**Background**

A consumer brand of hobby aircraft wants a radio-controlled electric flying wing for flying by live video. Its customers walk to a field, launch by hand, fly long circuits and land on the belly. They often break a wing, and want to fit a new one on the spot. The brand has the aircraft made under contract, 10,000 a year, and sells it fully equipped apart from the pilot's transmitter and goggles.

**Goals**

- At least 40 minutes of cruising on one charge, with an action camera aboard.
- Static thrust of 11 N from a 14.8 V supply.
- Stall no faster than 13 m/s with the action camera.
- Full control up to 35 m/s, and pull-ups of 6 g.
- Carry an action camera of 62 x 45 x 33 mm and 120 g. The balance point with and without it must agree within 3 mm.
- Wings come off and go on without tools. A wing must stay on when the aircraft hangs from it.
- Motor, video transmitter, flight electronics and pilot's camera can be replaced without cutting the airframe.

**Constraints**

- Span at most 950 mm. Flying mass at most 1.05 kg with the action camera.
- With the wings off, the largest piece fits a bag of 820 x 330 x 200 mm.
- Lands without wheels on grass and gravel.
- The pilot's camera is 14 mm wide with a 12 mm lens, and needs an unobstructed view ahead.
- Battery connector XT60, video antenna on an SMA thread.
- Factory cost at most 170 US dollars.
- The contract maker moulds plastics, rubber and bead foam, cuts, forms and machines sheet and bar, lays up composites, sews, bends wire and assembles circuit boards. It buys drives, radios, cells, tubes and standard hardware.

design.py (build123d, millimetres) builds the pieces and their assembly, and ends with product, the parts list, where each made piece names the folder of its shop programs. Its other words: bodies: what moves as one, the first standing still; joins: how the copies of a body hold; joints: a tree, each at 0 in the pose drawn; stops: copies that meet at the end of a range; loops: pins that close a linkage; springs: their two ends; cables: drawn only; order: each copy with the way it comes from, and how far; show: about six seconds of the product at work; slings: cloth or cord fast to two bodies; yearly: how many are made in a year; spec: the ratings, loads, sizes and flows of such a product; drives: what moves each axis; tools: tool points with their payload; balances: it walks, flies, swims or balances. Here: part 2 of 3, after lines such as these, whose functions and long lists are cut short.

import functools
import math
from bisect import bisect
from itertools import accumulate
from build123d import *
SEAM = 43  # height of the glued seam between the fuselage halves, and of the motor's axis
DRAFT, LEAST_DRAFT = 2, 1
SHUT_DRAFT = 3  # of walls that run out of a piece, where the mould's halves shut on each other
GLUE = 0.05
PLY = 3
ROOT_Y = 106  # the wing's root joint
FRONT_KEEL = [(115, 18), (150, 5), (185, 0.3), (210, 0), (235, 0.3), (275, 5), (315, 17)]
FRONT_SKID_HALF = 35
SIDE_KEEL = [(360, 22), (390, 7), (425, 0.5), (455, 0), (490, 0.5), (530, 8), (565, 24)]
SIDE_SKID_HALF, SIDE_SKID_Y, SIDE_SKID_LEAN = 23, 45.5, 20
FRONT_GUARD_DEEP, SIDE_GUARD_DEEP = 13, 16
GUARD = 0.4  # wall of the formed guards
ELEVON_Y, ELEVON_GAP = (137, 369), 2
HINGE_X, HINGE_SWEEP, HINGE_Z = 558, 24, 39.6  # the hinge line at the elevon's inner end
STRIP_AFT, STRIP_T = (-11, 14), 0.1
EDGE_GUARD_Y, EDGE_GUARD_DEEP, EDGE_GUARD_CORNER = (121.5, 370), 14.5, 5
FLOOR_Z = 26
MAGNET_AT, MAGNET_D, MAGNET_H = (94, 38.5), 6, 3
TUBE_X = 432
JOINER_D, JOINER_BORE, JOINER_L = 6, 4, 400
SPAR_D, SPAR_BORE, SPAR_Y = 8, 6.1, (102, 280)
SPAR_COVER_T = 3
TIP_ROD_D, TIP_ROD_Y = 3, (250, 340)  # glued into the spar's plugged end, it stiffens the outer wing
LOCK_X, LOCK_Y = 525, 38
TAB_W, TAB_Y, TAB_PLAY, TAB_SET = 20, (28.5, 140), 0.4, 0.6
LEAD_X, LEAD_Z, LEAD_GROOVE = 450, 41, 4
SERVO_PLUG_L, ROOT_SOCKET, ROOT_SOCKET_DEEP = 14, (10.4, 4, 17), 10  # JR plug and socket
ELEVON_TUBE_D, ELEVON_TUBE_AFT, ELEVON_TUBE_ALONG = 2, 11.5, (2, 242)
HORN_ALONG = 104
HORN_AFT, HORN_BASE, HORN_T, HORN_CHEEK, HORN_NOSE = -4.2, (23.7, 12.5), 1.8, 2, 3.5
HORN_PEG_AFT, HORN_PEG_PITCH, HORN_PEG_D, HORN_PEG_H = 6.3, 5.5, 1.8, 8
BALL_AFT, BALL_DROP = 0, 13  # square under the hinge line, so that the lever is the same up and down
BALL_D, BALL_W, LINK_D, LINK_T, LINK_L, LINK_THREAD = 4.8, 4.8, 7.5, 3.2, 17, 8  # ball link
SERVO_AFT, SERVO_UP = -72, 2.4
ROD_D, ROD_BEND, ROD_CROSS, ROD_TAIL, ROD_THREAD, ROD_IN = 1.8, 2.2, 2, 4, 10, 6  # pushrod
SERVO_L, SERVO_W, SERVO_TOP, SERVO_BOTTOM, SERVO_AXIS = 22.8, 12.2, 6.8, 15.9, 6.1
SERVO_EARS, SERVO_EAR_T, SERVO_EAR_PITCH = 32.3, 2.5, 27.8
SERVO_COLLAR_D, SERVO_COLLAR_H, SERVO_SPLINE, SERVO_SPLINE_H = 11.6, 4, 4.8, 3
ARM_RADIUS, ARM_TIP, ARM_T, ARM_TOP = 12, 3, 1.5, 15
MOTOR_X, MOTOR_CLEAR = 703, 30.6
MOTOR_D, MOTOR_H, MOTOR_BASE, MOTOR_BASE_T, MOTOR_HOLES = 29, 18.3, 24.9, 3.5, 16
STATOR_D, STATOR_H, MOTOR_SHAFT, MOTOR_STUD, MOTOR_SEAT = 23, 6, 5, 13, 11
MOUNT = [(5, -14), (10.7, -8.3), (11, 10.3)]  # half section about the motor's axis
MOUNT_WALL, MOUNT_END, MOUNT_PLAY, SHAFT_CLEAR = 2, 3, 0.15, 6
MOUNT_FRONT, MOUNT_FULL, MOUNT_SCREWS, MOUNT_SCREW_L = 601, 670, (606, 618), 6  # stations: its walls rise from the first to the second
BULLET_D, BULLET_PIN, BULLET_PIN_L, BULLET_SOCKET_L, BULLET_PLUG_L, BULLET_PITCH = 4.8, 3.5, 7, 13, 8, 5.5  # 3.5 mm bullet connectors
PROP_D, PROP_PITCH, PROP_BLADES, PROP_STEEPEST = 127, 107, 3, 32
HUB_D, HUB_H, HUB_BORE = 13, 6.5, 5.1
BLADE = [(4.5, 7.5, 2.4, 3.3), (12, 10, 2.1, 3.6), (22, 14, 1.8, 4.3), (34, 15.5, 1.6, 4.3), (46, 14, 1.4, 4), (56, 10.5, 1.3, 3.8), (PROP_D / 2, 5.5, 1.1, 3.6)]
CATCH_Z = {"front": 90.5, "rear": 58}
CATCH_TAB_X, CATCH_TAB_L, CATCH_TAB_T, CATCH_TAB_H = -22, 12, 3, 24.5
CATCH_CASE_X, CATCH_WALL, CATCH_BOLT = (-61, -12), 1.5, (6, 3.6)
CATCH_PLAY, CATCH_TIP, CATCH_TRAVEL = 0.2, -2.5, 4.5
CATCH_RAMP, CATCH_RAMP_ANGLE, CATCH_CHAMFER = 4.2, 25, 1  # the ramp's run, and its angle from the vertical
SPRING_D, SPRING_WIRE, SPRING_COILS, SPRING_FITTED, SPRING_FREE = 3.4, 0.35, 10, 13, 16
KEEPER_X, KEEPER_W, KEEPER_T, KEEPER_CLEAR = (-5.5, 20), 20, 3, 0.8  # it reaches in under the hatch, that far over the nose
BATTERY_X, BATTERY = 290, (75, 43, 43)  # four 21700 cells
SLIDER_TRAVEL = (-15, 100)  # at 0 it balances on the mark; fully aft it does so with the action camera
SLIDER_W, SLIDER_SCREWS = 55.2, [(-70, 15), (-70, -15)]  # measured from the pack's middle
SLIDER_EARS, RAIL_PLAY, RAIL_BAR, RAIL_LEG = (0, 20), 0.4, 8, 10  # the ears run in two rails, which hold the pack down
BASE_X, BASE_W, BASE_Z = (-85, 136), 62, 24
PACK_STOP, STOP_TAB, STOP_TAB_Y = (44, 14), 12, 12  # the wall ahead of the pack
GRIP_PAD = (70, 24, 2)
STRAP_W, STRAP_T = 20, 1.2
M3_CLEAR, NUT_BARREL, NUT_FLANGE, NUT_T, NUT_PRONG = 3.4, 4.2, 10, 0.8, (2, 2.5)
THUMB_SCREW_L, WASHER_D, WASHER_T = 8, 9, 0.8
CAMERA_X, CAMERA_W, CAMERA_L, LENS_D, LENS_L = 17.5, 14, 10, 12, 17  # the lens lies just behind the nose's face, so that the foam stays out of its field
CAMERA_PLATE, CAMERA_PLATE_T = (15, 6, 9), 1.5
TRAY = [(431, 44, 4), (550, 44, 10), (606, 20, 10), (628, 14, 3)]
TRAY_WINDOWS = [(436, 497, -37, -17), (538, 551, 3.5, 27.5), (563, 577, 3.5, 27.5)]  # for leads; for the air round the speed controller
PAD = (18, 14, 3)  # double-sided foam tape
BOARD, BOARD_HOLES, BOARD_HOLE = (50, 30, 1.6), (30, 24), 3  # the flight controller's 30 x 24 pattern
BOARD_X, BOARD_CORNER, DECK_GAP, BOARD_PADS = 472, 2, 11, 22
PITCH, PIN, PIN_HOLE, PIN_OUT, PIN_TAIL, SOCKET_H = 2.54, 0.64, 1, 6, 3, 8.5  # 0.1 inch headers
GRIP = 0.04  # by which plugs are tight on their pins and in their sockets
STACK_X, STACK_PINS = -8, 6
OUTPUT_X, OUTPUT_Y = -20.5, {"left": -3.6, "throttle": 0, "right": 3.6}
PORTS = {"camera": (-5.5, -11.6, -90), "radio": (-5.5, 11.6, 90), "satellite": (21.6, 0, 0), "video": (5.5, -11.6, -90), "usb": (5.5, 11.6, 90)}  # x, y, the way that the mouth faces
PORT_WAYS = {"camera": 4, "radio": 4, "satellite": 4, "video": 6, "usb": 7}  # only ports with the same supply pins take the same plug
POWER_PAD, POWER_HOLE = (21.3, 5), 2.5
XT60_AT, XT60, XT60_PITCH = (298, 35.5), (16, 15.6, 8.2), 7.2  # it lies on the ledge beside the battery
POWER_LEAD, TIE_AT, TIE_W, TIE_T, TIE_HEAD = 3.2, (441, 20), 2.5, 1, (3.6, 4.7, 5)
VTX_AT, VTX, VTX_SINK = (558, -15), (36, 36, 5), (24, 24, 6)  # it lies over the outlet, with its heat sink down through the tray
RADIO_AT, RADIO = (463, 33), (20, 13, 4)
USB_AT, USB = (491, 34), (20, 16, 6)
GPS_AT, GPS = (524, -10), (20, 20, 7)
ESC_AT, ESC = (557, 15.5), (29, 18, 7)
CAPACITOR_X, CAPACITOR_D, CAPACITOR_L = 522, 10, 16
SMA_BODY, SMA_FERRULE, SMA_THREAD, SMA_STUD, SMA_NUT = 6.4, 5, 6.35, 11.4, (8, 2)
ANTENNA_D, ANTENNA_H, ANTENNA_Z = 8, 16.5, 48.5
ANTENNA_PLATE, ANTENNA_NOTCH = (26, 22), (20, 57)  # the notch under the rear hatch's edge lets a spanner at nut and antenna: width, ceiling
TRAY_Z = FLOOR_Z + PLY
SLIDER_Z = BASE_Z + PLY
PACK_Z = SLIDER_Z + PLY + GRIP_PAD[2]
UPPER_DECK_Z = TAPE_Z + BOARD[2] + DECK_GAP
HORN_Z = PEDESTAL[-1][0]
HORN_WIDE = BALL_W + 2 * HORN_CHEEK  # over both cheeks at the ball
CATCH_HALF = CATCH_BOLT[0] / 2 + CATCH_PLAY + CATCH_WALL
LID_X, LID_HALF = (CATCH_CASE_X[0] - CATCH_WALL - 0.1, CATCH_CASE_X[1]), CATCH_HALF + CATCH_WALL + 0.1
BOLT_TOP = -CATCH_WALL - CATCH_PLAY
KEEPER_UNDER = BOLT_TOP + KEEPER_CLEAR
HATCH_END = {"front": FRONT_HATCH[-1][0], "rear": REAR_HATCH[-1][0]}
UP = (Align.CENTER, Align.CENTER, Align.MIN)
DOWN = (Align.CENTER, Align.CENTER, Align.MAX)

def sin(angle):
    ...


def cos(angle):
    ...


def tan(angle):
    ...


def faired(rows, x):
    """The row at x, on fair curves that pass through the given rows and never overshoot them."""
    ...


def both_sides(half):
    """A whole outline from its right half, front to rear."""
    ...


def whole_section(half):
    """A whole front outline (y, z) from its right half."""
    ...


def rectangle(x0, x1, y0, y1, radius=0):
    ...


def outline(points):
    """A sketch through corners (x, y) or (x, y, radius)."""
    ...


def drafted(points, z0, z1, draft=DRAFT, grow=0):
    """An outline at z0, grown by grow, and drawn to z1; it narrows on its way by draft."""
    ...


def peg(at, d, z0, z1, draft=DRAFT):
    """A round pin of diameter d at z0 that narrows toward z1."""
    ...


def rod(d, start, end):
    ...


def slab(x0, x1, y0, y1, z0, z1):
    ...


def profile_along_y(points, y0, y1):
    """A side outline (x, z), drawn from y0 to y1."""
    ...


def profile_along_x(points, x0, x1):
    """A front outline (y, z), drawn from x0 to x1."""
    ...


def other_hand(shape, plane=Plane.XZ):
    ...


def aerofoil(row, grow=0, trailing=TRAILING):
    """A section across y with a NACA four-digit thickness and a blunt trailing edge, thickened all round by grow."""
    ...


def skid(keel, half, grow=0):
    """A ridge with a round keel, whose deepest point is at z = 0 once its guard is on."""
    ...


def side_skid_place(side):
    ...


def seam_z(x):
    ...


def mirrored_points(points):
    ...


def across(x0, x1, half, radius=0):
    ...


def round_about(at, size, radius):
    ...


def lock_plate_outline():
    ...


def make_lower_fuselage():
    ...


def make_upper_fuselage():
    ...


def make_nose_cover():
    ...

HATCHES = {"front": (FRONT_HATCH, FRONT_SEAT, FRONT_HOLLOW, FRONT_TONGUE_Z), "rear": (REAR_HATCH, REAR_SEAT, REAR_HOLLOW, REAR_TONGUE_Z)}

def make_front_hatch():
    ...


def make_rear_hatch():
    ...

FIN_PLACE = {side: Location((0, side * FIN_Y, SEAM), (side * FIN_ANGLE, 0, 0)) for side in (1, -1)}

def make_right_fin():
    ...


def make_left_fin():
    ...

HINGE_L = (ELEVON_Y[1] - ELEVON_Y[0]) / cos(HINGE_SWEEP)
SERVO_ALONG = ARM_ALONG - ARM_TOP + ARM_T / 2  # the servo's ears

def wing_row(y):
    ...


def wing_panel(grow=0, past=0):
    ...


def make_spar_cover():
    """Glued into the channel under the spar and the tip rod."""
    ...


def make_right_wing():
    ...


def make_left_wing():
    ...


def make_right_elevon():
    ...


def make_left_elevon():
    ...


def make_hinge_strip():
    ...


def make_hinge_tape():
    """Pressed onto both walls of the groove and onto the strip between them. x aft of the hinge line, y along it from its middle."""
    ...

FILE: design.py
# ---------------------------------------------------------------- formed guards

def edge_guard_place(side):
    """z points forward from the leading edge, x runs outward along it."""
    (y0, x0, _, z0, *_), (y1, x1, _, z1, *_) = (wing_row(y) for y in EDGE_GUARD_Y)
    return Location(Plane((x0, side * y0, z0), (x1 - x0, side * (y1 - y0), z1 - z0), (y0 - y1, side * (x1 - x0), 0)))


EDGE_GUARD_L = EDGE_GUARD_Y[1] - EDGE_GUARD_Y[0]


def leading_edge(grow):
    return edge_guard_place(1).inverse() * wing_panel(grow, past=15)


@functools.cache
def make_right_edge_guard():
    with BuildPart() as guard:
        add(leading_edge(GUARD + GLUE))
        with BuildSketch(Plane.XZ):
            add(outline([(0, 5), (0, -EDGE_GUARD_DEEP, EDGE_GUARD_CORNER), (EDGE_GUARD_L, -EDGE_GUARD_DEEP, EDGE_GUARD_CORNER), (EDGE_GUARD_L, 5)]))
        extrude(amount=20, both=True, mode=Mode.INTERSECT)
        add(leading_edge(GLUE), mode=Mode.SUBTRACT)
    return guard.part


def make_left_edge_guard():
    return other_hand(make_right_edge_guard())


def skid_guard(keel, half, deep):
    with BuildPart() as guard:
        add(skid(keel, half, GUARD))
        split(bisect_by=Plane.XY.offset(deep), keep=Keep.BOTTOM)
        add(skid(keel, half), mode=Mode.SUBTRACT)
    return guard.part


def make_front_skid_guard():
    return skid_guard(FRONT_KEEL, FRONT_SKID_HALF, FRONT_GUARD_DEEP)


def make_side_skid_guard():
    return skid_guard(SIDE_KEEL, SIDE_SKID_HALF, SIDE_GUARD_DEEP)


# ---------------------------------------------------------------- plywood and sheet

def make_wing_tab():
    with BuildPart() as tab:
        with BuildSketch():
            add(outline([(-TAB_W / 2, TAB_Y[0], 8), (TAB_W / 2, TAB_Y[0], 8), (TAB_W / 2, TAB_Y[1], 3), (-TAB_W / 2, TAB_Y[1], 3)]))
            with Locations((0, LOCK_Y)):
                SlotOverall(M3_CLEAR + 2 * TAB_SET, M3_CLEAR, rotation=90, mode=Mode.SUBTRACT)  # the wing is pushed home before it is clamped
            with Locations((0, (ROOT_Y + TAB_Y[1]) / 2)):
                SlotOverall(18, 8, rotation=90, mode=Mode.SUBTRACT)  # the glue keys through it
        extrude(amount=PLY)
    return tab.part


def nut_hole():
    return Circle(NUT_BARREL / 2 + 0.05, mode=Mode.SUBTRACT)


def make_lock_plate():
    with BuildPart() as plate:
        with BuildSketch():
            add(outline([(x - LOCK_X, y, r) for x, y, r in lock_plate_outline()]))
            with Locations((0, LOCK_Y)):
                nut_hole()
        extrude(amount=PLY)
    return plate.part


def make_antenna_plate():
    """The socket slides into its slot from the bay."""
    with BuildPart() as plate:
        with BuildSketch():
            RectangleRounded(*ANTENNA_PLATE, 2)
            SlotCenterPoint((0, ANTENNA_PLATE[1] / 2), (0, 0), SMA_THREAD + 0.15, mode=Mode.SUBTRACT)
        extrude(amount=PLY)
    return plate.part


SLIDER_MID, SLIDER_STROKE = sum(SLIDER_TRAVEL) / 2, SLIDER_TRAVEL[1] - SLIDER_TRAVEL[0]
RAIL_SLOT = (SLIDER_TRAVEL[0] - STRAP_W / 2 - 4, SLIDER_TRAVEL[1] + SLIDER_EARS[1] + 1)  # the legs stand clear of the strap's window
RAIL_LEGS = (RAIL_SLOT[0] - RAIL_LEG / 2, RAIL_SLOT[1] + RAIL_LEG / 2)
RAIL_TAB = RAIL_LEG - 3
STOP_X = -BATTERY[0] / 2 - 0.3 - PLY / 2


def make_battery_base():
    with BuildPart() as base:
        with BuildSketch():
            add(outline(across(*BASE_X, BASE_W / 2, 6)))
            with Locations((SLIDER_MID, 0)):
                RectangleRounded(STRAP_W + SLIDER_STROKE + 4, BATTERY[1] + 2 * STRAP_T + 3, 2, mode=Mode.SUBTRACT)  # the strap runs in it
            with Locations(*SLIDER_SCREWS):
                nut_hole()
            with Locations(*mirrored_points([(x, BASE_W / 2) for x in RAIL_LEGS])):
                Rectangle(RAIL_TAB + 2 * GLUE, 2 * PLY, mode=Mode.SUBTRACT)  # for the rails' tabs
        extrude(amount=PLY)
    return base.part


def make_slider_rail():
    """Seen from the side; y = 0 is the top of the base."""
    front, rear, under = RAIL_SLOT[0] - RAIL_LEG, RAIL_SLOT[1] + RAIL_LEG, PLY + RAIL_PLAY
    with BuildPart() as rail:
        with BuildSketch():
            add(outline([(front, 0), (RAIL_SLOT[0], 0), (RAIL_SLOT[0], under), (RAIL_SLOT[1], under), (RAIL_SLOT[1], 0), (rear, 0), (rear, under + RAIL_BAR, 4), (front, under + RAIL_BAR, 4)]))
            with Locations(*((x, -PLY / 2) for x in RAIL_LEGS)):
                Rectangle(RAIL_TAB, PLY)
        extrude(amount=PLY)
    return rail.part


def make_battery_slider():
    screws, end, half = SLIDER_SCREWS[0][0], BATTERY[0] / 2 + 1, SLIDER_W / 2
    ear = [(SLIDER_EARS[0], half), (SLIDER_EARS[0], BASE_W / 2, 1), (SLIDER_EARS[1], BASE_W / 2, 1), (SLIDER_EARS[1], half)]
    with BuildPart() as slider:
        with BuildSketch():
            add(outline(both_sides([(screws - SLIDER_TRAVEL[1] - 8, half - 6, 6), (STOP_X - 5, half, 20), *ear, (end, half, 6)])))
            with Locations(*((x - SLIDER_MID, y) for x, y in SLIDER_SCREWS)):
                SlotOverall(SLIDER_STROKE + 3, M3_CLEAR, mode=Mode.SUBTRACT)
            with Locations((screws - SLIDER_MID, 0)):
                SlotOverall(SLIDER_STROKE - 10, 12, mode=Mode.SUBTRACT)  # for a finger
            with GridLocations(0, BATTERY[1] + PLY, 1, 2):
                RectangleRounded(STRAP_W + 2, PLY, 0.5, mode=Mode.SUBTRACT)
            with Locations(*mirrored_points([(STOP_X, STOP_TAB_Y)])):
                Rectangle(PLY + 2 * GLUE, STOP_TAB + 2 * GLUE, mode=Mode.SUBTRACT)  # for the stop's tabs
        extrude(amount=PLY)
    return slider.part


def make_pack_stop():
    """Takes the lower third of the pack's end in a hard landing. Seen from behind; y = 0 is the top of the slider."""
    half, high = PACK_STOP[0] / 2, PACK_STOP[1]
    with BuildPart() as stop:
        with BuildSketch():
            add(outline([(-half, 0), (half, 0), (half, high, 4), (-half, high, 4)]))
            with Locations((STOP_TAB_Y, -PLY / 2), (-STOP_TAB_Y, -PLY / 2)):
                Rectangle(STOP_TAB, PLY)
        extrude(amount=PLY)
    return stop.part


def make_electronics_tray():
    slot = TIE_W + 1.5
    with BuildPart() as tray:
        with BuildSketch():
            add(outline(both_sides(TRAY)))
            for window in (*(rectangle(*window, 4) for window in TRAY_WINDOWS), round_about(VTX_AT, [side + 0.6 for side in VTX_SINK], 0.5)):
                add(outline(window), mode=Mode.SUBTRACT)
            with Locations(*((x, 0) for x in MOUNT_SCREWS)):
                nut_hole()
            for at, span, turn in ((TIE_AT, 2 * POWER_LEAD, 0), (VTX_AT, VTX[0], 0), (ESC_AT, ESC[1], 90)):
                with Locations(Location((*at, 0), turn)), GridLocations(span + PLY, 0, 2, 1):
                    RectangleRounded(PLY, slot, 0.5, mode=Mode.SUBTRACT)  # for a cable tie
        extrude(amount=PLY)
    return tray.part


def six_sided(sizes):
    wide, narrow, high = sizes
    return outline([(x, y, 1.5) for x, y in ((wide, 0), (narrow, high), (-narrow, high), (-wide, 0), (-narrow, -high), (narrow, -high))])


def make_camera_plate():
    with BuildPart() as plate:
        with BuildSketch():
            add(six_sided(CAMERA_PLATE))
            Circle(LENS_D / 2 + GLUE, mode=Mode.SUBTRACT)
        extrude(amount=CAMERA_PLATE_T)
    return plate.part


PAD_OUTLINE = round_about((0, 0), PAD, 2)


def make_tape_pad():
    with BuildPart() as pad:
        with BuildSketch():
            add(outline(PAD_OUTLINE))
        extrude(amount=PAD[2])
    return pad.part


# ---------------------------------------------------------------- moulded plastics, wire, spring

def blade_angle(radius):
    return min(math.degrees(math.atan(PROP_PITCH / (2 * math.pi * radius))), PROP_STEEPEST)


def blade_station(radius):
    """Where a blade's section lies: x along its chord from the middle, z toward its forward face."""
    return Location((0, radius, faired(BLADE, radius)[3]), (0, 180 + blade_angle(radius), 0))


BLADE_RADII = [BLADE[0][0] + (BLADE[-1][0] - BLADE[0][0]) * k / 11 for k in range(12)]


def blade():
    rows = [faired(BLADE, radius) for radius in BLADE_RADII]
    return Solid.make_loft([blade_station(r) * aerofoil((0, -chord / 2, chord / 2, 0, 0.6 * thick, 0.4 * thick), trailing=0.7) for r, chord, thick, _ in rows])


@functools.cache
def propeller_body():
    with BuildPart() as body:
        with BuildSketch():
            Circle(HUB_D / 2)
        extrude(amount=HUB_H, taper=LEAST_DRAFT)
        with PolarLocations(0, PROP_BLADES):
            add(blade())
    return body.part


def make_propeller():
    with BuildPart() as propeller:
        add(propeller_body())
        Cylinder(HUB_BORE / 2, HUB_H, align=UP, mode=Mode.SUBTRACT)  # drilled for the motor's M5 shaft
    return propeller.part


MOUNT_L, MOUNT_DRAFT = MOTOR_X - MOUNT_FRONT, 0.6
MOUNT_FLOOR, MOUNT_TOP = MOUNT[0][1], MOUNT[-1][1]
MOUNT_FRONT_FACE = Plane((-MOUNT_L, 0, MOUNT[1][1] + 2), z_dir=(cos(SHUT_DRAFT), 0, sin(SHUT_DRAFT)))
MOTOR_PATTERN = [(MOTOR_HOLES / 2 * cos(angle), MOTOR_HOLES / 2 * sin(angle)) for angle in (45, 135, 225, 315)]


def mount_end(up):
    """The thickness of the mount's end wall at a height above the motor's axis."""
    return MOUNT_END + (MOUNT_TOP - up) * tan(MOUNT_DRAFT)


def under_mount_rim(past=0):
    """All that lies under the rims of the mount's walls."""
    low = (-MOUNT_L, MOUNT[1][1] + 2)
    return profile_along_y([(-MOUNT_L - past - 1, -60), (-MOUNT_L - past - 1, low[1]), low, (MOUNT_FULL - MOTOR_X, MOUNT_TOP), (past + 1, MOUNT_TOP), (past + 1, -60)], -60, 60)


def mount_body():
    """x aft from the motor's seat, z up from its axis."""
    with BuildPart() as body:
        with BuildSketch(Plane.YZ):
            add(outline(whole_section([(*MOUNT[0], 3), (*MOUNT[1], 3), MOUNT[2]])))
        extrude(amount=-MOUNT_L)
        add(under_mount_rim(), mode=Mode.INTERSECT)
        split(bisect_by=MOUNT_FRONT_FACE)
    return body.part


def mount_room():
    (sole, floor), (knee, knee_z), (wide, top) = MOUNT
    inset = MOUNT_WALL * tan(22.5)
    with BuildPart() as room:
        with BuildSketch(Plane.YZ):
            add(outline(whole_section([(sole - inset, floor + MOUNT_WALL, 1), (knee - MOUNT_WALL, knee_z + inset, 1), (wide - MOUNT_WALL, top + 1)])))
        extrude(amount=-MOUNT_L - 5)
        split(bisect_by=Plane((-MOUNT_END, 0, top), z_dir=(-cos(MOUNT_DRAFT), 0, sin(MOUNT_DRAFT))))
    return room.part


def mount_floor_holes():
    return [rod(M3_CLEAR, (x - MOTOR_X, 0, MOUNT_FLOOR), (x - MOTOR_X, 0, MOUNT_FLOOR + MOUNT_WALL + 1)) for x in MOUNT_SCREWS]


def mount_end_holes():
    """For the motor's four screws, and clear of its shaft's end."""
    return [rod(d, (0, y, z), (-MOUNT_END - 1, y, z)) for d, (y, z) in (*((M3_CLEAR, at) for at in MOTOR_PATTERN), (SHAFT_CLEAR, (0, 0)))]


def make_motor_mount():
    with BuildPart() as mount:
        add(mount_body())
        for room in (mount_room(), *mount_floor_holes(), *mount_end_holes()):
            add(room, mode=Mode.SUBTRACT)
    return mount.part


HORN_DROP = BALL_DROP + HORN_Z  # of the ball under the pedestal


def horn_body():
    """x aft of the hinge, y along it; the base lies under z = 0."""
    front, rear = HORN_AFT, HORN_AFT + HORN_BASE[0]
    lean = 0.6
    with BuildPart() as horn:
        add(drafted(rectangle(front, rear, -HORN_BASE[1] / 2, HORN_BASE[1] / 2, 2), 0, -HORN_T, 3))
        for way in (1, -1):
            y = way * (BALL_W + HORN_CHEEK + 0.04) / 2
            add(horn_cheek(y, lean))
            add(peg((HORN_PEG_AFT, way * HORN_PEG_PITCH / 2), HORN_PEG_D + 0.05, -0.5, HORN_PEG_H, LEAST_DRAFT))
        roots = horn.edges().filter_by(lambda edge: abs(edge.center().Z + HORN_T) < 0.01 and 1 < abs(edge.center().Y) < HORN_WIDE / 2 + 1 and edge.length > 8)
        fillet(roots, 0.5)
    return horn.part


def horn_cheek(y, lean):
    front, rear = HORN_AFT + 0.3, HORN_AFT + HORN_BASE[0] - 0.7
    with BuildPart() as cheek:
        with BuildSketch(Plane.XZ):
            add(outline([(front, -1), (BALL_AFT - HORN_NOSE, -HORN_DROP - HORN_NOSE, HORN_NOSE - 0.1), (BALL_AFT + HORN_NOSE - 1, -HORN_DROP - HORN_NOSE, HORN_NOSE - 0.1), (rear, -1)]))
        extrude(amount=HORN_WIDE, both=True)
        add(drafted(rectangle(-5, 25, y - HORN_CHEEK / 2, y + HORN_CHEEK / 2), 0, -20, lean, grow=HORN_DROP * tan(lean)), mode=Mode.INTERSECT)
    return cheek.part


def horn_hole(reach=HORN_WIDE):
    return rod(2.2, (BALL_AFT, -reach, -HORN_DROP), (BALL_AFT, HORN_WIDE, -HORN_DROP))


def make_control_horn():
    with BuildPart() as horn:
        add(horn_body())
        add(horn_hole(), mode=Mode.SUBTRACT)  # M2 screw of the ball link
    return horn.part


ROD_SPAN = math.hypot(BALL_AFT - SERVO_AFT, SERVO_UP - ARM_RADIUS + BALL_DROP)  # from the servo arm's hole to the ball
ROD_RUN = ROD_SPAN - LINK_L + ROD_IN
ROD_STEP = 2 * ROD_BEND + ROD_CROSS


def make_pushrod():
    """x runs to the ball link; the Z bend crosses the servo arm at x = 0."""
    with BuildPart() as wire:
        with BuildLine():
            FilletPolyline((ROD_RUN, 0), (0, 0), (0, -ROD_STEP), (-ROD_BEND - ROD_TAIL, -ROD_STEP), radius=ROD_BEND)
        with BuildSketch(Plane.YZ.offset(ROD_RUN)):
            Circle(ROD_D / 2)
        sweep()
        with BuildSketch(Plane.YZ.offset(ROD_RUN)):
            Circle(1)  # rolled M2 thread
        extrude(amount=-ROD_THREAD)
    return wire.part


CATCH_INSIDE = (CATCH_CASE_X[0] + CATCH_WALL, CATCH_CASE_X[1] - CATCH_WALL)
CATCH_DEEP = CATCH_BOLT[1] + 2 * CATCH_PLAY
CATCH_AXIS = BOLT_TOP - CATCH_BOLT[1] / 2


def catch_case_body():
    return drafted(across(*CATCH_CASE_X, CATCH_HALF, 1.5), -CATCH_WALL, -CATCH_DEEP - 2 * CATCH_WALL, SHUT_DRAFT)


def catch_case_room():
    """The bolt's track, and the notch that its nose passes."""
    ease = (CATCH_DEEP + 1) * tan(LEAST_DRAFT)
    wide, narrow = CATCH_BOLT[0] / 2 + CATCH_PLAY, CATCH_TAB_T / 2 + CATCH_PLAY
    half = [(CATCH_INSIDE[0], wide, 0.4), (CATCH_INSIDE[1], wide), (CATCH_INSIDE[1], narrow), (CATCH_CASE_X[1] + 1, narrow)]
    with BuildPart() as room:
        add(drafted(both_sides(half), 1 - CATCH_WALL, -CATCH_DEEP - CATCH_WALL, LEAST_DRAFT, grow=ease / 2))
        fillet(room.faces().sort_by(Axis.Z)[0].edges().filter_by(lambda edge: edge.length > 2 * wide), 0.4)
    return room.part


def make_catch_case():
    with BuildPart() as case:
        add(catch_case_body())
        add(catch_case_room(), mode=Mode.SUBTRACT)
    return case.part


def make_catch_lid():
    """Its rim takes the case, and its top is glued to the hatch."""
    slot = (CATCH_TAB_X - CATCH_TAB_L / 2 - CATCH_TRAVEL - 1, CATCH_TAB_X + CATCH_TAB_L / 2 + 1)
    with BuildPart() as lid:
        add(drafted(across(*LID_X, LID_HALF, 1.5), 0, -2 * CATCH_WALL, LEAST_DRAFT))
        add(drafted(across(CATCH_CASE_X[0], CATCH_CASE_X[1] + 5, CATCH_HALF, 1.5), -2 * CATCH_WALL, -CATCH_WALL, LEAST_DRAFT, grow=0.1), mode=Mode.SUBTRACT)
        add(drafted(across(*slot, CATCH_TAB_T / 2 + 0.3, 0.5), -2 * CATCH_WALL, 0, LEAST_DRAFT), mode=Mode.SUBTRACT)  # for the tab
    return lid.part


def make_catch_keeper():
    """Its front edge is bevelled like the bolt's ramp."""
    land = KEEPER_UNDER + 0.6
    with BuildPart() as keeper:
        add(drafted(across(*KEEPER_X, KEEPER_W / 2, 1.5), KEEPER_UNDER, KEEPER_UNDER + KEEPER_T, LEAST_DRAFT))
        split(bisect_by=Plane((KEEPER_X[0], 0, land), z_dir=(cos(CATCH_RAMP_ANGLE), 0, -sin(CATCH_RAMP_ANGLE))))
    return keeper.part

def make_catch_bolt():
    top, bottom = BOLT_TOP, BOLT_TOP - CATCH_BOLT[1]
    front = CATCH_INSIDE[0] + SPRING_FITTED
    x0, x1 = CATCH_TAB_X - CATCH_TAB_L / 2, CATCH_TAB_X + CATCH_TAB_L / 2
    heel, point = CATCH_TIP - CATCH_RAMP - 0.6, top - CATCH_CHAMFER - 0.3
    foot = point - CATCH_RAMP / tan(CATCH_RAMP_ANGLE)
    nose = [(heel, bottom, 0.4), (heel, foot), (CATCH_TIP - CATCH_RAMP, foot), (CATCH_TIP, point), (CATCH_TIP, top - CATCH_CHAMFER), (CATCH_TIP - CATCH_CHAMFER, top)]
    side = [(front, bottom), *nose, (x1, top, 0.6), (x1, CATCH_TAB_H, 2.5), (x0, CATCH_TAB_H, 2.5), (x0, top, 0.6), (front, top)]
    with BuildPart() as bolt:
        with BuildSketch(Plane.XZ):
            add(outline(side))  # the nose's ramp rides down the keeper's bevel, and its chamfer leads it in underneath
        extrude(amount=CATCH_TAB_T / 2, both=True)
        with BuildSketch(Plane.XZ):
            add(outline(rectangle(front, CATCH_INSIDE[1], bottom, top)))
        extrude(amount=CATCH_BOLT[0] / 2, both=True, taper=0.6)
        for way in (1, -1):
            with BuildSketch(Plane.XZ.offset(way * CATCH_TAB_T / 2)):
                with Locations((CATCH_TAB_X, CATCH_TAB_H - 5)):
                    RectangleRounded(6, 4, 1)  # finger dimple
            extrude(amount=-way * 0.6, mode=Mode.SUBTRACT)
        add(rod(2.2, (front + 1, 0, CATCH_AXIS), (CATCH_INSIDE[0] + CATCH_TRAVEL, 0, CATCH_AXIS)))  # guides the spring, and is the stop
    return bolt.part


def tube(d, bore, length):
    with BuildPart() as piece:
        with BuildSketch():
            Circle(d / 2)
            Circle(bore / 2, mode=Mode.SUBTRACT)
        extrude(amount=length)
    return piece.part


def make_catch_spring():
    return tube(SPRING_D, SPRING_D - 2 * SPRING_WIRE, SPRING_FITTED)


# ---------------------------------------------------------------- flight controller

STACK_HOLES = [(STACK_X + (k - (STACK_PINS - 1) / 2) * PITCH, 0) for k in range(STACK_PINS)]
POWER_PADS = [(way * POWER_PAD[0], side * POWER_PAD[1]) for way in (-1, 1) for side in (1, -1)]


def deck(holes):
    with BuildPart() as board:
        with BuildSketch():
            RectangleRounded(*BOARD[:2], BOARD_CORNER)
            with GridLocations(*BOARD_HOLES, 2, 2):
                Circle(BOARD_HOLE / 2, mode=Mode.SUBTRACT)
            for d, places in ((PIN_HOLE, STACK_HOLES), *holes):
                with Locations(*places):
                    Circle(d / 2, mode=Mode.SUBTRACT)
        extrude(amount=BOARD[2])
    return board.part


def make_power_board():
    return deck([(POWER_HOLE, POWER_PADS)])


def make_control_board():
    return deck([(PIN_HOLE, [(OUTPUT_X + k * PITCH, y) for k in (-1, 0, 1) for y in OUTPUT_Y.values()])])


# ---------------------------------------------------------------- bought: drives

def make_motor_base():
    with BuildPart() as base:
        with BuildSketch():
            Circle(MOTOR_BASE / 2)
            with PolarLocations(MOTOR_BASE / 2, 4):
                Circle(4.3, mode=Mode.SUBTRACT)  # open between the four arms
            with PolarLocations(MOTOR_HOLES / 2, 4, 45):
                Circle(1.5, mode=Mode.SUBTRACT)  # M3
        extrude(amount=MOTOR_BASE_T)
        Cylinder(5.2, MOTOR_H - 3, align=UP)  # bearing tube that carries the stator
        Cylinder(3.5, MOTOR_H, align=UP, mode=Mode.SUBTRACT)
        for z in (0, MOTOR_H - 7):
            with Locations((0, 0, z)):
                Cylinder(4.5, 4 + (z == 0), align=UP, mode=Mode.SUBTRACT)  # seats of the 684 bearings
    return base.part


def make_motor_bearing():
    return tube(9, 4.1, 4)


def make_motor_stator():
    with BuildPart() as stator:
        with Locations((0, 0, (MOTOR_BASE_T + MOTOR_H - 2.6) / 2)):
            Cylinder(STATOR_D / 2, STATOR_H)  # tips of the steel teeth
            Cylinder(STATOR_D / 2 - 1, MOTOR_H - 3.4 - MOTOR_BASE_T)  # the coils stand out above and below
            Cylinder(5.2, MOTOR_H, mode=Mode.SUBTRACT)
            with PolarLocations(STATOR_D * 0.45, 12, 15):
                Box(6.5, 0.9, MOTOR_H, mode=Mode.SUBTRACT)  # between the twelve coils
    return stator.part


def make_motor_bell():
    with BuildPart() as bell:
        with BuildSketch(Plane.XY.offset(MOTOR_BASE_T + 0.5)):
            Circle(MOTOR_D / 2)
            Circle(MOTOR_D / 2 - 1.2, mode=Mode.SUBTRACT)  # steel ring
        extrude(amount=MOTOR_H - MOTOR_BASE_T - 1.5)
        with Locations((0, 0, (MOTOR_BASE_T + MOTOR_H - 2.6) / 2)), PolarLocations(STATOR_D / 2 + 1.15, 14):
            Box(1.8, 4.2, STATOR_H + 1)  # fourteen magnets
        with BuildSketch(Plane.XY.offset(MOTOR_H - 2.5)):
            Circle(MOTOR_D / 2)
            with PolarLocations(8.8, 6, 30):
                RectangleRounded(5.4, 5, 1, mode=Mode.SUBTRACT)  # air windows between six spokes
        extrude(amount=1.5)
        chamfer(bell.edges().group_by(Axis.Z)[-1].sort_by(SortBy.LENGTH)[-1], 0.6)
        with Locations((0, 0, MOTOR_H)):
            Cylinder(MOTOR_SEAT / 2, 2.5, align=DOWN)  # the seat is serrated to drive the propeller
            Cylinder(2, MOTOR_H, align=DOWN)  # shaft in the bearings
            Cylinder(MOTOR_SHAFT / 2, MOTOR_STUD, align=UP)  # M5
        chamfer(bell.edges().group_by(Axis.Z)[-1], 0.5)
    return bell.part


def make_servo_case():
    mid = SERVO_AXIS - SERVO_L / 2
    with BuildPart() as case:
        with BuildSketch(Plane.XY.offset(-SERVO_BOTTOM)):
            with Locations((mid, 0)):
                RectangleRounded(SERVO_L, SERVO_W, 0.6)
        extrude(amount=SERVO_BOTTOM + SERVO_TOP)
        with BuildSketch():
            with Locations((mid, 0)):
                RectangleRounded(SERVO_EARS, SERVO_W, 1)
                with GridLocations(SERVO_EAR_PITCH, 0, 2, 1):
                    Circle(1, mode=Mode.SUBTRACT)
        extrude(amount=SERVO_EAR_T)
        with BuildSketch(Plane.XY.offset(SERVO_TOP)):
            Circle(SERVO_COLLAR_D / 2)
            with Locations((-6.6, 0)):
                Circle(2.8)  # cover of the second gear
        extrude(amount=SERVO_COLLAR_H)
        with Locations((0, 0, SERVO_TOP + SERVO_COLLAR_H)):
            Hole(SERVO_SPLINE / 2 + 0.05, 5)
    return case.part


def make_servo_output():
    top = SERVO_TOP + SERVO_COLLAR_H
    with BuildPart() as output:
        with Locations((0, 0, top - 5)):
            Cylinder(SERVO_SPLINE / 2, 5 + SERVO_SPLINE_H, align=UP)  # 21-tooth spline
    return output.part


def make_servo_arm():
    low = SERVO_TOP + SERVO_COLLAR_H + 0.5
    with BuildPart() as arm:
        with BuildSketch(Plane.XY.offset(ARM_TOP - ARM_T)):
            add(outline([(-3.2, 0), (3.2, 0), (2.2, ARM_RADIUS + ARM_TIP, 2), (-2.2, ARM_RADIUS + ARM_TIP, 2)]))
            with Locations((0, ARM_RADIUS), (0, ARM_RADIUS - 3.5)):
                Circle(ROD_D / 2 + 0.05, mode=Mode.SUBTRACT)  # the arm is sold with smaller holes, and drilled out for the rod
        extrude(amount=ARM_T)
        with Locations((0, 0, low)):
            Cylinder(SERVO_SPLINE / 2 + 1.2, ARM_TOP - low, align=UP)
            Cylinder(SERVO_SPLINE / 2, SERVO_SPLINE_H - 0.5, align=UP, mode=Mode.SUBTRACT)
        with Locations((0, 0, ARM_TOP)):
            Cylinder(1.8, 1, align=UP)  # the arm's screw
            Box(2.4, 0.5, 1, align=UP, mode=Mode.SUBTRACT)
            Box(0.5, 2.4, 1, align=UP, mode=Mode.SUBTRACT)
    return arm.part


def make_link_socket():
    with BuildPart() as socket:
        Cylinder(LINK_D / 2, LINK_T)
        add(rod(4.2, (-BALL_D / 2 - 2.5, 0, 0), (-LINK_L, 0, 0)))
        add(slab(-7, 0, -1.8, 1.8, -LINK_T / 2, LINK_T / 2))
        Sphere(BALL_D / 2 + 0.04, mode=Mode.SUBTRACT)
        add(rod(2, (LINK_THREAD - LINK_L, 0, 0), (-LINK_L, 0, 0)), mode=Mode.SUBTRACT)  # M2; the nylon grips the thread, and the ball keeps the link from turning
    return socket.part


def make_link_ball():
    with BuildPart() as ball:
        Sphere(BALL_D / 2)
        Cylinder(1.6, BALL_W)
        Cylinder(1.03, BALL_W + 1, mode=Mode.SUBTRACT)
    return ball.part


# ---------------------------------------------------------------- bought: tubes and fastenings

def make_joining_tube():
    return tube(JOINER_D, JOINER_BORE, JOINER_L)


def make_wing_spar():
    length = SPAR_Y[1] - SPAR_Y[0]
    with BuildPart() as spar:
        Cylinder(SPAR_D / 2, length, align=UP)
        Cylinder(SPAR_BORE / 2, JOINER_L / 2 - SPAR_Y[0] + 0.5, align=UP, mode=Mode.SUBTRACT)  # plugged beyond the joining tube
        with Locations((0, 0, length)):
            Cylinder(TIP_ROD_D / 2 + GLUE, SPAR_Y[1] - TIP_ROD_Y[0], align=DOWN, mode=Mode.SUBTRACT)  # for the tip rod
    return spar.part


def make_tip_rod():
    with BuildPart() as piece:
        Cylinder(TIP_ROD_D / 2, TIP_ROD_Y[1] - TIP_ROD_Y[0], align=UP)
    return piece.part


def make_elevon_tube():
    return tube(ELEVON_TUBE_D, 1, ELEVON_TUBE_ALONG[1] - ELEVON_TUBE_ALONG[0] - 1)


def make_blind_nut():
    """The flange lies under z = 0; the barrel stands in the wood."""
    rim, (wide, long) = NUT_FLANGE / 2, NUT_PRONG
    with BuildPart() as nut:
        with BuildSketch():
            Circle(rim)
            with PolarLocations(0, 4):
                # A prong is bent up from each notch and driven into the wood, where it is not drawn
                Polygon((rim - wide, 0), (rim + 1, 0), (rim, long), align=None, mode=Mode.SUBTRACT)
        extrude(amount=-NUT_T)
        Cylinder(NUT_BARREL / 2, PLY - 0.3, align=UP)
        chamfer(nut.edges().sort_by(Axis.Z)[-1], 0.2)
        Cylinder(1.5, 10, mode=Mode.SUBTRACT)  # M3
    return nut.part


def make_thumb_screw():
    with BuildPart() as screw:
        with Locations((0, 0, 7.5)):
            Cylinder(6, 2.5, align=DOWN)
            chamfer(screw.edges(), 0.3)
            with PolarLocations(6, 34):
                Box(0.6, 0.6, 6, rotation=(0, 0, 45), mode=Mode.SUBTRACT)  # straight knurl
        Cylinder(3, 6, align=UP)
        Cylinder(1.5, THUMB_SCREW_L, align=DOWN)  # M3
        chamfer(screw.faces().sort_by(Axis.Z)[0].edges(), 0.3)
    return screw.part


def make_large_washer():
    return tube(WASHER_D, 3.2, WASHER_T)


def cross_screw(d, length, head, high):
    """ISO 7045."""
    with BuildPart() as screw:
        Cylinder(head / 2, high, align=UP)
        fillet(screw.edges().sort_by(Axis.Z)[-1], high / 2)
        Cylinder(d / 2, length, align=DOWN)
        chamfer(screw.faces().sort_by(Axis.Z)[0].edges(), 0.12 * d)
        with Locations((0, 0, high)), PolarLocations(0, 2, angular_range=180):
            Box(0.5 * head, 0.12 * head, 0.55 * high, align=DOWN, mode=Mode.SUBTRACT)
    return screw.part


def hexagon_nut(d, flats, high):
    with BuildPart() as nut:
        with BuildSketch():
            RegularPolygon(flats / 2, 6, major_radius=False)
            Circle(d / 2, mode=Mode.SUBTRACT)
        extrude(amount=high)
    return nut.part


def lock_nut(d, flats, high, ring):
    """ISO 10511."""
    with BuildPart() as nut:
        add(hexagon_nut(d, flats, high))
        with BuildSketch(Plane.XY.offset(high)):
            Circle(0.47 * flats)
            Circle(d / 2, mode=Mode.SUBTRACT)
        extrude(amount=ring)  # holds the nylon ring
        chamfer(nut.edges().group_by(Axis.Z)[-1].sort_by(SortBy.LENGTH)[-1], ring / 3)
    return nut.part


def make_link_screw():
    return cross_screw(2, 12, 4, 1.6)


def make_link_nut():
    return lock_nut(2, 4, 1.6, 0.6)


def make_deck_screw():
    return cross_screw(2.5, 6, 5, 2.1)


def make_deck_spacer():
    return hexagon_nut(2.5, 5, DECK_GAP)


def make_antenna_nut():
    return hexagon_nut(SMA_THREAD, *SMA_NUT)


def make_motor_screw():
    with BuildPart() as screw:
        Cylinder(2.75, 3, align=UP)
        chamfer(screw.edges().sort_by(Axis.Z)[-1], 0.3)
        Cylinder(1.5, MOUNT_SCREW_L, align=DOWN)
        chamfer(screw.faces().sort_by(Axis.Z)[0].edges(), 0.35)
        with BuildSketch(Plane.XY.offset(3)):
            RegularPolygon(1.25, 6, major_radius=False)
        extrude(amount=-1.6, mode=Mode.SUBTRACT)
    return screw.part


def make_propeller_nut():
    return lock_nut(MOTOR_SHAFT, 8, 4.7, 1.5)


def make_magnet():
    with BuildPart() as magnet:
        Cylinder(MAGNET_D / 2, MAGNET_H, align=UP)
        chamfer(magnet.edges().filter_by(GeomType.CIRCLE), 0.15)
    return magnet.part


# ---------------------------------------------------------------- bought: supply and electronics

CELL_D = BATTERY[1] / 2


def make_battery():
    with BuildPart() as pack:
        with BuildSketch(Plane.YZ):
            with Locations((0, BATTERY[2] / 2)):
                RectangleRounded(*BATTERY[1:], CELL_D / 2)
                with PolarLocations(CELL_D + 3.5, 4):
                    Circle(5, mode=Mode.SUBTRACT)  # the sleeve sinks in between the cells
        extrude(amount=BATTERY[0] / 2, both=True)
    return pack.part


def make_battery_strap():
    """Closed round the pack and under the slider; z = 0 is the pack's underside."""
    half, low = BATTERY[1] / 2, SLIDER_Z - PACK_Z
    inside = [(-half, low, 0.1), (half, low, 0.1), (half, BATTERY[2], CELL_D / 2), (-half, BATTERY[2], CELL_D / 2)]
    with BuildPart() as strap:
        with BuildSketch(Plane.YZ):
            add(outline(inside))
            offset(amount=STRAP_T)
            add(outline(inside), mode=Mode.SUBTRACT)
        extrude(amount=STRAP_W / 2, both=True)
    return strap.part


def make_grip_pad():
    """Hooks and loops, pressed together."""
    with BuildPart() as pad:
        with BuildSketch():
            RectangleRounded(*GRIP_PAD[:2], 2)
        extrude(amount=GRIP_PAD[2])
    return pad.part


def xt60_section(grow):
    """The XT60's keyed outline: two corners are cut off."""
    y, z = XT60[1] / 2 + grow, XT60[2] / 2 + grow
    return [(-y, -z), (y - 2.4, -z), (y, 2.4 - z), (y, z - 2.4), (y - 2.4, z), (-y, z)]


def make_battery_socket():
    with BuildPart() as socket:
        add(profile_along_x(xt60_section(0), 0, XT60[0]))
        add(profile_along_x(xt60_section(-0.9), 0, 7.5), mode=Mode.SUBTRACT)
        for side in (1, -1):
            add(rod(3.5, (1, side * XT60_PITCH / 2, 0), (XT60[0] + 3, side * XT60_PITCH / 2, 0)))  # pin and solder cup
    return socket.part


def make_battery_plug():
    with BuildPart() as plug:
        add(profile_along_x(xt60_section(-0.2), -8, 0))
        add(profile_along_x(xt60_section(-0.9), 0, 7.3))
        for side in (1, -1):
            add(rod(3.5 - GRIP, (0.5, side * XT60_PITCH / 2, 0), (8, side * XT60_PITCH / 2, 0)), mode=Mode.SUBTRACT)
    return plug.part


def make_phase_socket():
    with BuildPart() as socket:
        Cylinder(BULLET_D / 2, BULLET_SOCKET_L, align=UP)  # in its shrink sleeve
        with Locations((0, 0, BULLET_SOCKET_L)):
            Hole((BULLET_PIN - GRIP) / 2, BULLET_PIN_L + 0.5)
    return socket.part


def make_phase_plug():
    with BuildPart() as plug:
        Cylinder(BULLET_D / 2, BULLET_PLUG_L, align=UP)
        Cylinder(BULLET_PIN / 2, BULLET_PIN_L, align=DOWN)
        chamfer(plug.edges().sort_by(Axis.Z)[0], 0.6)
    return plug.part


def cable_tie(wide, high, corner):
    """Closed round what it holds and round the tray's web; z = 0 is the tray's top."""
    inside = [(-wide / 2, -PLY, 0.1), (wide / 2, -PLY, 0.1), (wide / 2, high, corner), (-wide / 2, high, corner)]
    with BuildPart() as tie:
        with BuildSketch(Plane.XZ):
            add(outline(inside))
            offset(amount=TIE_T)
            add(outline(inside), mode=Mode.SUBTRACT)
        extrude(amount=TIE_W / 2, both=True)
        with Locations((0, 0, high)):
            Box(*TIE_HEAD, align=UP)
    return tie.part


def make_cable_tie():
    return cable_tie(2 * POWER_LEAD, POWER_LEAD, 1.5)


def make_controller_tie():
    return cable_tie(ESC[1], ESC[2], 2)


def make_transmitter_tie():
    return cable_tie(VTX[0], VTX[2], 0.1)


def sleeved(size):
    """A module in its shrink sleeve."""
    with BuildPart() as module:
        Box(*size, align=UP)
        fillet(module.edges().filter_by(Axis.X), min(size[2] / 3, 2))
    return module.part


def make_speed_controller():
    return sleeved(ESC)


def make_radio_receiver():
    return sleeved(RADIO)


def make_video_transmitter():
    with BuildPart() as transmitter:
        Box(*VTX, align=UP)
        fillet(transmitter.edges().filter_by(Axis.Z), 2)
        Box(*VTX_SINK, align=DOWN)
        with Locations((0, 0, -1.5)), GridLocations(0, 4.5, 1, 5):
            Box(VTX[0], 3, VTX_SINK[2], align=DOWN, mode=Mode.SUBTRACT)  # between the cooling fins
    return transmitter.part


def make_satellite_receiver():
    with BuildPart() as receiver:
        Box(*GPS[:2], 3, align=UP)
        with BuildSketch(Plane.XY.offset(3)):
            RectangleRounded(GPS[0] - 2, GPS[1] - 2, 2)  # ceramic patch antenna
        extrude(amount=GPS[2] - 3)
    return receiver.part


def make_usb_board():
    with BuildPart() as board:
        Box(*USB[:2], 1.2, align=UP)
        with BuildSketch(Plane.XY.offset(1.2)):
            with Locations((5, 0)):
                SlotOverall(8.9, 3.3, rotation=90)  # upright USB-C socket
                SlotOverall(8.3, 2.6, rotation=90, mode=Mode.SUBTRACT)
        extrude(amount=USB[2])
        with Locations((-4.5, 3, 1.2)):
            Cylinder(4.2, 4, align=UP)  # buzzer
        with Locations((-4.5, -5, 1.2)):
            Box(4, 3, 2, align=UP)  # boot button
    return board.part


def make_capacitor():
    with BuildPart() as can:
        Cylinder(CAPACITOR_D / 2, CAPACITOR_L, align=UP)
        fillet(can.edges().filter_by(GeomType.CIRCLE), 0.6)
    return can.part


def make_camera():
    with BuildPart() as camera:
        Box(CAMERA_W, CAMERA_W, CAMERA_L, align=DOWN)
        fillet(camera.edges().filter_by(Axis.Z), 1.5)
        Cylinder(LENS_D / 2, LENS_L, align=UP)
        with Locations((0, 0, LENS_L)):
            Cone(LENS_D / 2 - 2.5, LENS_D / 2 - 1, 1, align=DOWN, mode=Mode.SUBTRACT)
        with Locations((0, 0, LENS_L - 5)):
            Sphere(5, arc_size1=30)  # front glass
    return camera.part


def make_antenna_socket():
    with BuildPart() as socket:
        Box(SMA_BODY, SMA_BODY, SMA_BODY, align=DOWN)
        Cylinder(SMA_THREAD / 2, SMA_STUD, align=UP)  # SMA, 1/4-36
        add(rod(2.5, (0, 0, -SMA_BODY / 2), (0, SMA_FERRULE, -SMA_BODY / 2)))
    return socket.part


def make_antenna():
    with BuildPart() as antenna:
        Cylinder(ANTENNA_D / 2, ANTENNA_H, align=UP)
        fillet(antenna.edges().sort_by(Axis.Z)[-1], 1.5)
        Cylinder(SMA_THREAD / 2, SEAM + SMA_STUD - ANTENNA_Z, align=UP, mode=Mode.SUBTRACT)
    return antenna.part


def pin_header(count):
    """0.1 inch pins along x in a plastic bar that stands on z = 0."""
    with BuildPart() as header:
        Box(count * PITCH, PITCH, PITCH, align=UP)
        with Locations((0, 0, -PIN_TAIL)), GridLocations(PITCH, 0, count, 1):
            Box(PIN, PIN, PIN_TAIL + PITCH + PIN_OUT, align=UP)
    return header.part


def make_stack_header():
    return pin_header(STACK_PINS)


def make_stack_socket():
    with BuildPart() as socket:
        Box(STACK_PINS * PITCH, PITCH, SOCKET_H, align=UP)
        with GridLocations(PITCH, 0, STACK_PINS, 1):
            Box(PIN, PIN, PIN_TAIL, align=DOWN)
            with Locations((0, 0, SOCKET_H)):
                Box(PIN - GRIP, PIN - GRIP, PIN_OUT + 0.5, align=DOWN, mode=Mode.SUBTRACT)
    return socket.part


def make_servo_header():
    return pin_header(3)


def servo_plug_section(grow=0):
    """Two corners are cut off as a key."""
    x, y, key = 1.5 * PITCH + 0.1 + grow, PITCH / 2 + 0.05 + grow, 0.6
    return outline(whole_section([(x, -y), (x, y - key), (x - key, y)]))


def make_servo_plug():
    with BuildPart() as plug:
        with BuildSketch():
            add(servo_plug_section())
        extrude(amount=SERVO_PLUG_L)
        with GridLocations(PITCH, 0, 3, 1):
            Box(PIN - GRIP, PIN - GRIP, PIN_OUT + 1, align=UP, mode=Mode.SUBTRACT)
    return plug.part


def make_root_socket():
    """A shroud that takes the servo's plug one way round; z = 0 is the floor of its mouth."""
    with BuildPart() as socket:
        with Locations((0, 0, ROOT_SOCKET_DEEP)):
            Box(*ROOT_SOCKET, align=DOWN)
        with BuildSketch():
            add(servo_plug_section(0.1))
        extrude(amount=ROOT_SOCKET_DEEP, mode=Mode.SUBTRACT)
        with GridLocations(PITCH, 0, 3, 1):
            Box(PIN, PIN, PIN_OUT, align=UP)
    return socket.part


def sh_socket(ways):
    """JST SH; its mouth faces +x."""
    half = ways / 2 + 0.3
    with BuildPart() as socket:
        add(slab(-1.7, 2.55, -half - 0.7, half + 0.7, 0, 2.9))
        add(slab(-0.5, 2.55, -half, half, 0.5, 2.4), mode=Mode.SUBTRACT)
    return socket.part


def sh_plug(ways):
    half = ways / 2 + 0.3
    with BuildPart() as plug:
        add(slab(-0.4, 2.6, -half - GRIP / 2, half + GRIP / 2, 0.5, 2.4))
        add(slab(2.55, 4.5, -half - 0.5, half + 0.5, 0.15, 2.8))
    return plug.part


def make_port_socket():
    return sh_socket(PORT_WAYS["camera"])


def make_port_plug():
    return sh_plug(PORT_WAYS["camera"])


def make_video_socket():
    return sh_socket(PORT_WAYS["video"])


def make_video_plug():
    return sh_plug(PORT_WAYS["video"])


def make_service_socket():
    return sh_socket(PORT_WAYS["usb"])


def make_service_plug():
    return sh_plug(PORT_WAYS["usb"])


# ---------------------------------------------------------------- places

RIGHT, LEFT = 1, -1
SIDES = {"right": RIGHT, "left": LEFT}
SIDEWAYS = (-90, 0, 0)  # turns a piece's z to +y


def way_on_wing(side, aft, along, up):
    """A direction given aft of the hinge line, along it and up."""
    return Vector(aft * cos(HINGE_SWEEP) - along * sin(HINGE_SWEEP), side * (aft * sin(HINGE_SWEEP) + along * cos(HINGE_SWEEP)), up)


def on_wing(side, aft, along, up):
    return Vector(HINGE_X, side * ELEVON_Y[0], HINGE_Z) + way_on_wing(side, aft, along, up)


def wing_place(side, at, x, z):
    return Location(Plane(on_wing(side, *at), way_on_wing(side, *x), way_on_wing(side, *z)))


OUTWARD = (0, 1, 0)
SERVO_AT = (SERVO_AFT, SERVO_ALONG, SERVO_UP)
ARM_HOLE = (SERVO_AFT, HORN_ALONG, SERVO_UP - ARM_RADIUS)
BALL_AT = (BALL_AFT, HORN_ALONG, -BALL_DROP)
ROD_WAY = tuple(b - a for a, b in zip(ARM_HOLE, BALL_AT))
SPRING_END = CATCH_INSIDE[0] + SPRING_FITTED
XT60_Z = SEAM + XT60[1] / 2
ESC_FRONT, ESC_REAR, ESC_Z = ESC_AT[0] - ESC[0] / 2, ESC_AT[0] + ESC[0] / 2, TRAY_Z + ESC[2] / 2
PHASES = {k: ESC_AT[1] + k * BULLET_PITCH for k in (-1, 0, 1)}
DECK_TOP = UPPER_DECK_Z + BOARD[2]
DECK_SCREWS = [(BOARD_X + i * BOARD_HOLES[0] / 2, k * BOARD_HOLES[1] / 2) for i in (-1, 1) for k in (-1, 1)]
MOTOR_SCREWS = [(MOTOR_X - mount_end(z), y, SEAM + z) for y, z in MOTOR_PATTERN]
THUMB_SCREWS = [*((BATTERY_X + x, y, SLIDER_Z) for x, y in SLIDER_SCREWS), (LOCK_X, LOCK_Y, SEAM), (LOCK_X, -LOCK_Y, SEAM)]
BLIND_NUTS = [*((x, y, z - PLY) for x, y, z in THUMB_SCREWS), *((x, 0, FLOOR_Z) for x in MOUNT_SCREWS)]
PADS = [*(Location((BOARD_X + way * BOARD_PADS / 2, 0, TRAY_Z), 90) for way in (-1, 1)), *(Location((*at, TRAY_Z)) for at in (RADIO_AT, USB_AT, GPS_AT))]
SERIAL_PORTS = ("camera", "radio", "satellite")
ROOT_SOCKET_Y = ROOT_Y - 0.5 - ROOT_SOCKET_DEEP
MAGNET_Z = seam_z(MAGNET_AT[0])


def spar_place(side, y=SPAR_Y[0]):
    return Location(Plane((TUBE_X, side * y, SEAM), z_dir=(0, side, 0)))


def root_socket_place(side):
    return Location(Plane((LEAD_X, side * ROOT_SOCKET_Y, LEAD_Z), (1, 0, 0), (0, side, 0)))


def catch_at(end, aft=0, up=0):
    return (HATCH_END[end] + aft, 0, CATCH_Z[end] + up)


def port_place(name):
    x, y, facing = PORTS[name]
    return Location((BOARD_X + x, y, DECK_TOP), (0, 0, facing))


def facing_aft(x, y, z):
    """A piece's z along +x, its x along +y."""
    return Location(Plane((x, y, z), (0, 1, 0), (1, 0, 0)))


def facing_forward(x, y, z):
    return Location(Plane((x, y, z), (0, 1, 0), (-1, 0, 0)))


if __name__ == "__main__":
    tab, strip, horn, pushrod, spar, elevon_tube = make_wing_tab(), make_hinge_strip(), make_control_horn(), make_pushrod(), make_wing_spar(), make_elevon_tube()
    servo_case, servo_output, servo_arm, link_socket, link_ball = make_servo_case(), make_servo_output(), make_servo_arm(), make_link_socket(), make_link_ball()
    link_screw, link_nut, skid_cover, magnet, blind_nut, thumb_screw = make_link_screw(), make_link_nut(), make_side_skid_guard(), make_magnet(), make_blind_nut(), make_thumb_screw()
    catch_case, catch_bolt, catch_spring, keeper, pad = make_catch_case(), make_catch_bolt(), make_catch_spring(), make_catch_keeper(), make_tape_pad()
    deck_screw, deck_spacer, motor_screw, motor_bearing = make_deck_screw(), make_deck_spacer(), make_motor_screw(), make_motor_bearing()
    servo_header, servo_plug, port_socket, port_plug = make_servo_header(), make_servo_plug(), make_port_socket(), make_port_plug()
    washer, phase_socket, phase_plug, root_socket = make_large_washer(), make_phase_socket(), make_phase_plug(), make_root_socket()
    catch_lid, spar_cover, hinge_tape, rail, lock_plate = make_catch_lid(), make_spar_cover(), make_hinge_tape(), make_slider_rail(), make_lock_plate()
    both, tip_rod = (RIGHT, LEFT), make_tip_rod()
    assembly = Compound(children=[
        Location() * make_lower_fuselage(),  # Lower fuselage-1
        Location() * make_upper_fuselage(),  # Upper fuselage-1
        Location() * make_nose_cover(),  # Nose cover-1
        Location() * make_front_hatch(),  # Front hatch-1
        Location() * make_rear_hatch(),  # Rear hatch-1
        FIN_PLACE[RIGHT] * make_right_fin(),  # Right fin-1
        FIN_PLACE[LEFT] * make_left_fin(),  # Left fin-1
        Location() * make_front_skid_guard(),  # Front skid guard-1
        *[side_skid_place(side) * skid_cover for side in both],  # Side skid guard
        *[Location((*at, z)) * magnet for z in (MAGNET_Z - MAGNET_H, MAGNET_Z) for at in mirrored_points([MAGNET_AT])],  # Magnet
        *[Location(catch_at(end)) * catch_case for end in HATCHES],  # Catch case
        *[Location(catch_at(end)) * catch_bolt for end in HATCHES],  # Catch bolt
        *[facing_aft(*catch_at(end, CATCH_INSIDE[0], CATCH_AXIS)) * catch_spring for end in HATCHES],  # Catch spring
        *[Location(catch_at(end)) * catch_lid for end in HATCHES],  # Catch lid
        *[Location(catch_at(end)) * keeper for end in HATCHES],  # Catch keeper
        Location() * make_right_wing(),  # Right wing-1
        Location() * make_left_wing(),  # Left wing-1
        Location() * make_right_elevon(),  # Right elevon-1
        Location() * make_left_elevon(),  # Left elevon-1
        edge_guard_place(RIGHT) * make_right_edge_guard(),  # Right edge guard-1
        edge_guard_place(LEFT) * make_left_edge_guard(),  # Left edge guard-1
        Location((TUBE_X, -JOINER_L / 2, SEAM), SIDEWAYS) * make_joining_tube(),  # Joining tube-1
        *[spar_place(side) * spar for side in both],  # Wing spar
        *[spar_place(side, TIP_ROD_Y[0]) * tip_rod for side in both],  # Tip rod
        *[Location((TUBE_X, side * (ROOT_Y + 0.5), SEAM - SPAR_D / 2 - SPAR_COVER_T), 90 - side * 90) * spar_cover for side in both],  # Spar cover
        *[Location((LOCK_X, 0, SEAM), (0, 0, turn)) * tab for turn in (0, 180)],  # Wing tab
        *[wing_place(side, (0, 0, -STRIP_T / 2), (1, 0, 0), (0, 0, side)) * strip for side in both],  # Hinge strip
        *[wing_place(side, (0, HINGE_L / 2, 0), (1, 0, 0), (0, 0, 1)) * hinge_tape for side in both],  # Hinge tape
        *[wing_place(side, (ELEVON_TUBE_AFT, ELEVON_TUBE_ALONG[0] + 0.5, ELEVON_TUBE_D / 2 + GLUE), (1, 0, 0), OUTWARD) * elevon_tube for side in both],  # Elevon tube
        *[wing_place(side, (0, HORN_ALONG, HORN_Z), (1, 0, 0), (0, 0, 1)) * horn for side in both],  # Control horn
        *[wing_place(side, SERVO_AT, (-1, 0, 0), OUTWARD) * servo_case for side in both],  # Servo case
        *[wing_place(side, SERVO_AT, (-1, 0, 0), OUTWARD) * servo_output for side in both],  # Servo output
        *[wing_place(side, SERVO_AT, (side, 0, 0), OUTWARD) * servo_arm for side in both],  # Servo arm
        *[wing_place(side, ARM_HOLE, ROD_WAY, (-side * ROD_WAY[2], 0, side * ROD_WAY[0])) * pushrod for side in both],  # Pushrod
        *[wing_place(side, BALL_AT, ROD_WAY, OUTWARD) * link_socket for side in both],  # Link socket
        *[wing_place(side, BALL_AT, ROD_WAY, OUTWARD) * link_ball for side in both],  # Link ball
        *[wing_place(side, (BALL_AFT, HORN_ALONG + HORN_WIDE / 2 + 0.04, -BALL_DROP), (1, 0, 0), OUTWARD) * link_screw for side in both],  # Link screw
        *[wing_place(side, (BALL_AFT, HORN_ALONG - HORN_WIDE / 2 - 0.04, -BALL_DROP), (1, 0, 0), (0, -1, 0)) * link_nut for side in both],  # Link nut
        Location((MOTOR_X, 0, SEAM)) * make_motor_mount(),  # Motor mount-1
        facing_aft(MOTOR_X, 0, SEAM) * make_motor_base(),  # Motor base-1
        facing_aft(MOTOR_X, 0, SEAM) * make_motor_stator(),  # Motor stator-1
        *[facing_aft(MOTOR_X + z, 0, SEAM) * motor_bearing for z in (1, MOTOR_H - 7)],  # Motor bearing
        facing_aft(MOTOR_X, 0, SEAM) * make_motor_bell(),  # Motor bell-1
        *[facing_forward(*at) * motor_screw for at in MOTOR_SCREWS],  # Motor screw
        *[Location((x, 0, TRAY_Z + MOUNT_WALL)) * motor_screw for x in MOUNT_SCREWS],  # Motor screw
        facing_aft(MOTOR_X + MOTOR_H, 0, SEAM) * make_propeller(),  # Propeller-1
        facing_aft(MOTOR_X + MOTOR_H + HUB_H, 0, SEAM) * make_propeller_nut(),  # Propeller nut-1
        Location((BATTERY_X, 0, BASE_Z)) * make_battery_base(),  # Battery base-1
        *[Location((BATTERY_X, y, SLIDER_Z), (90, 0, 0)) * rail for y in (BASE_W / 2, PLY - BASE_W / 2)],  # Slider rail
        Location((BATTERY_X, 0, SLIDER_Z)) * make_battery_slider(),  # Battery slider-1

        facing_aft(BATTERY_X + STOP_X - PLY / 2, 0, SLIDER_Z + PLY) * make_pack_stop(),  # Pack stop-1
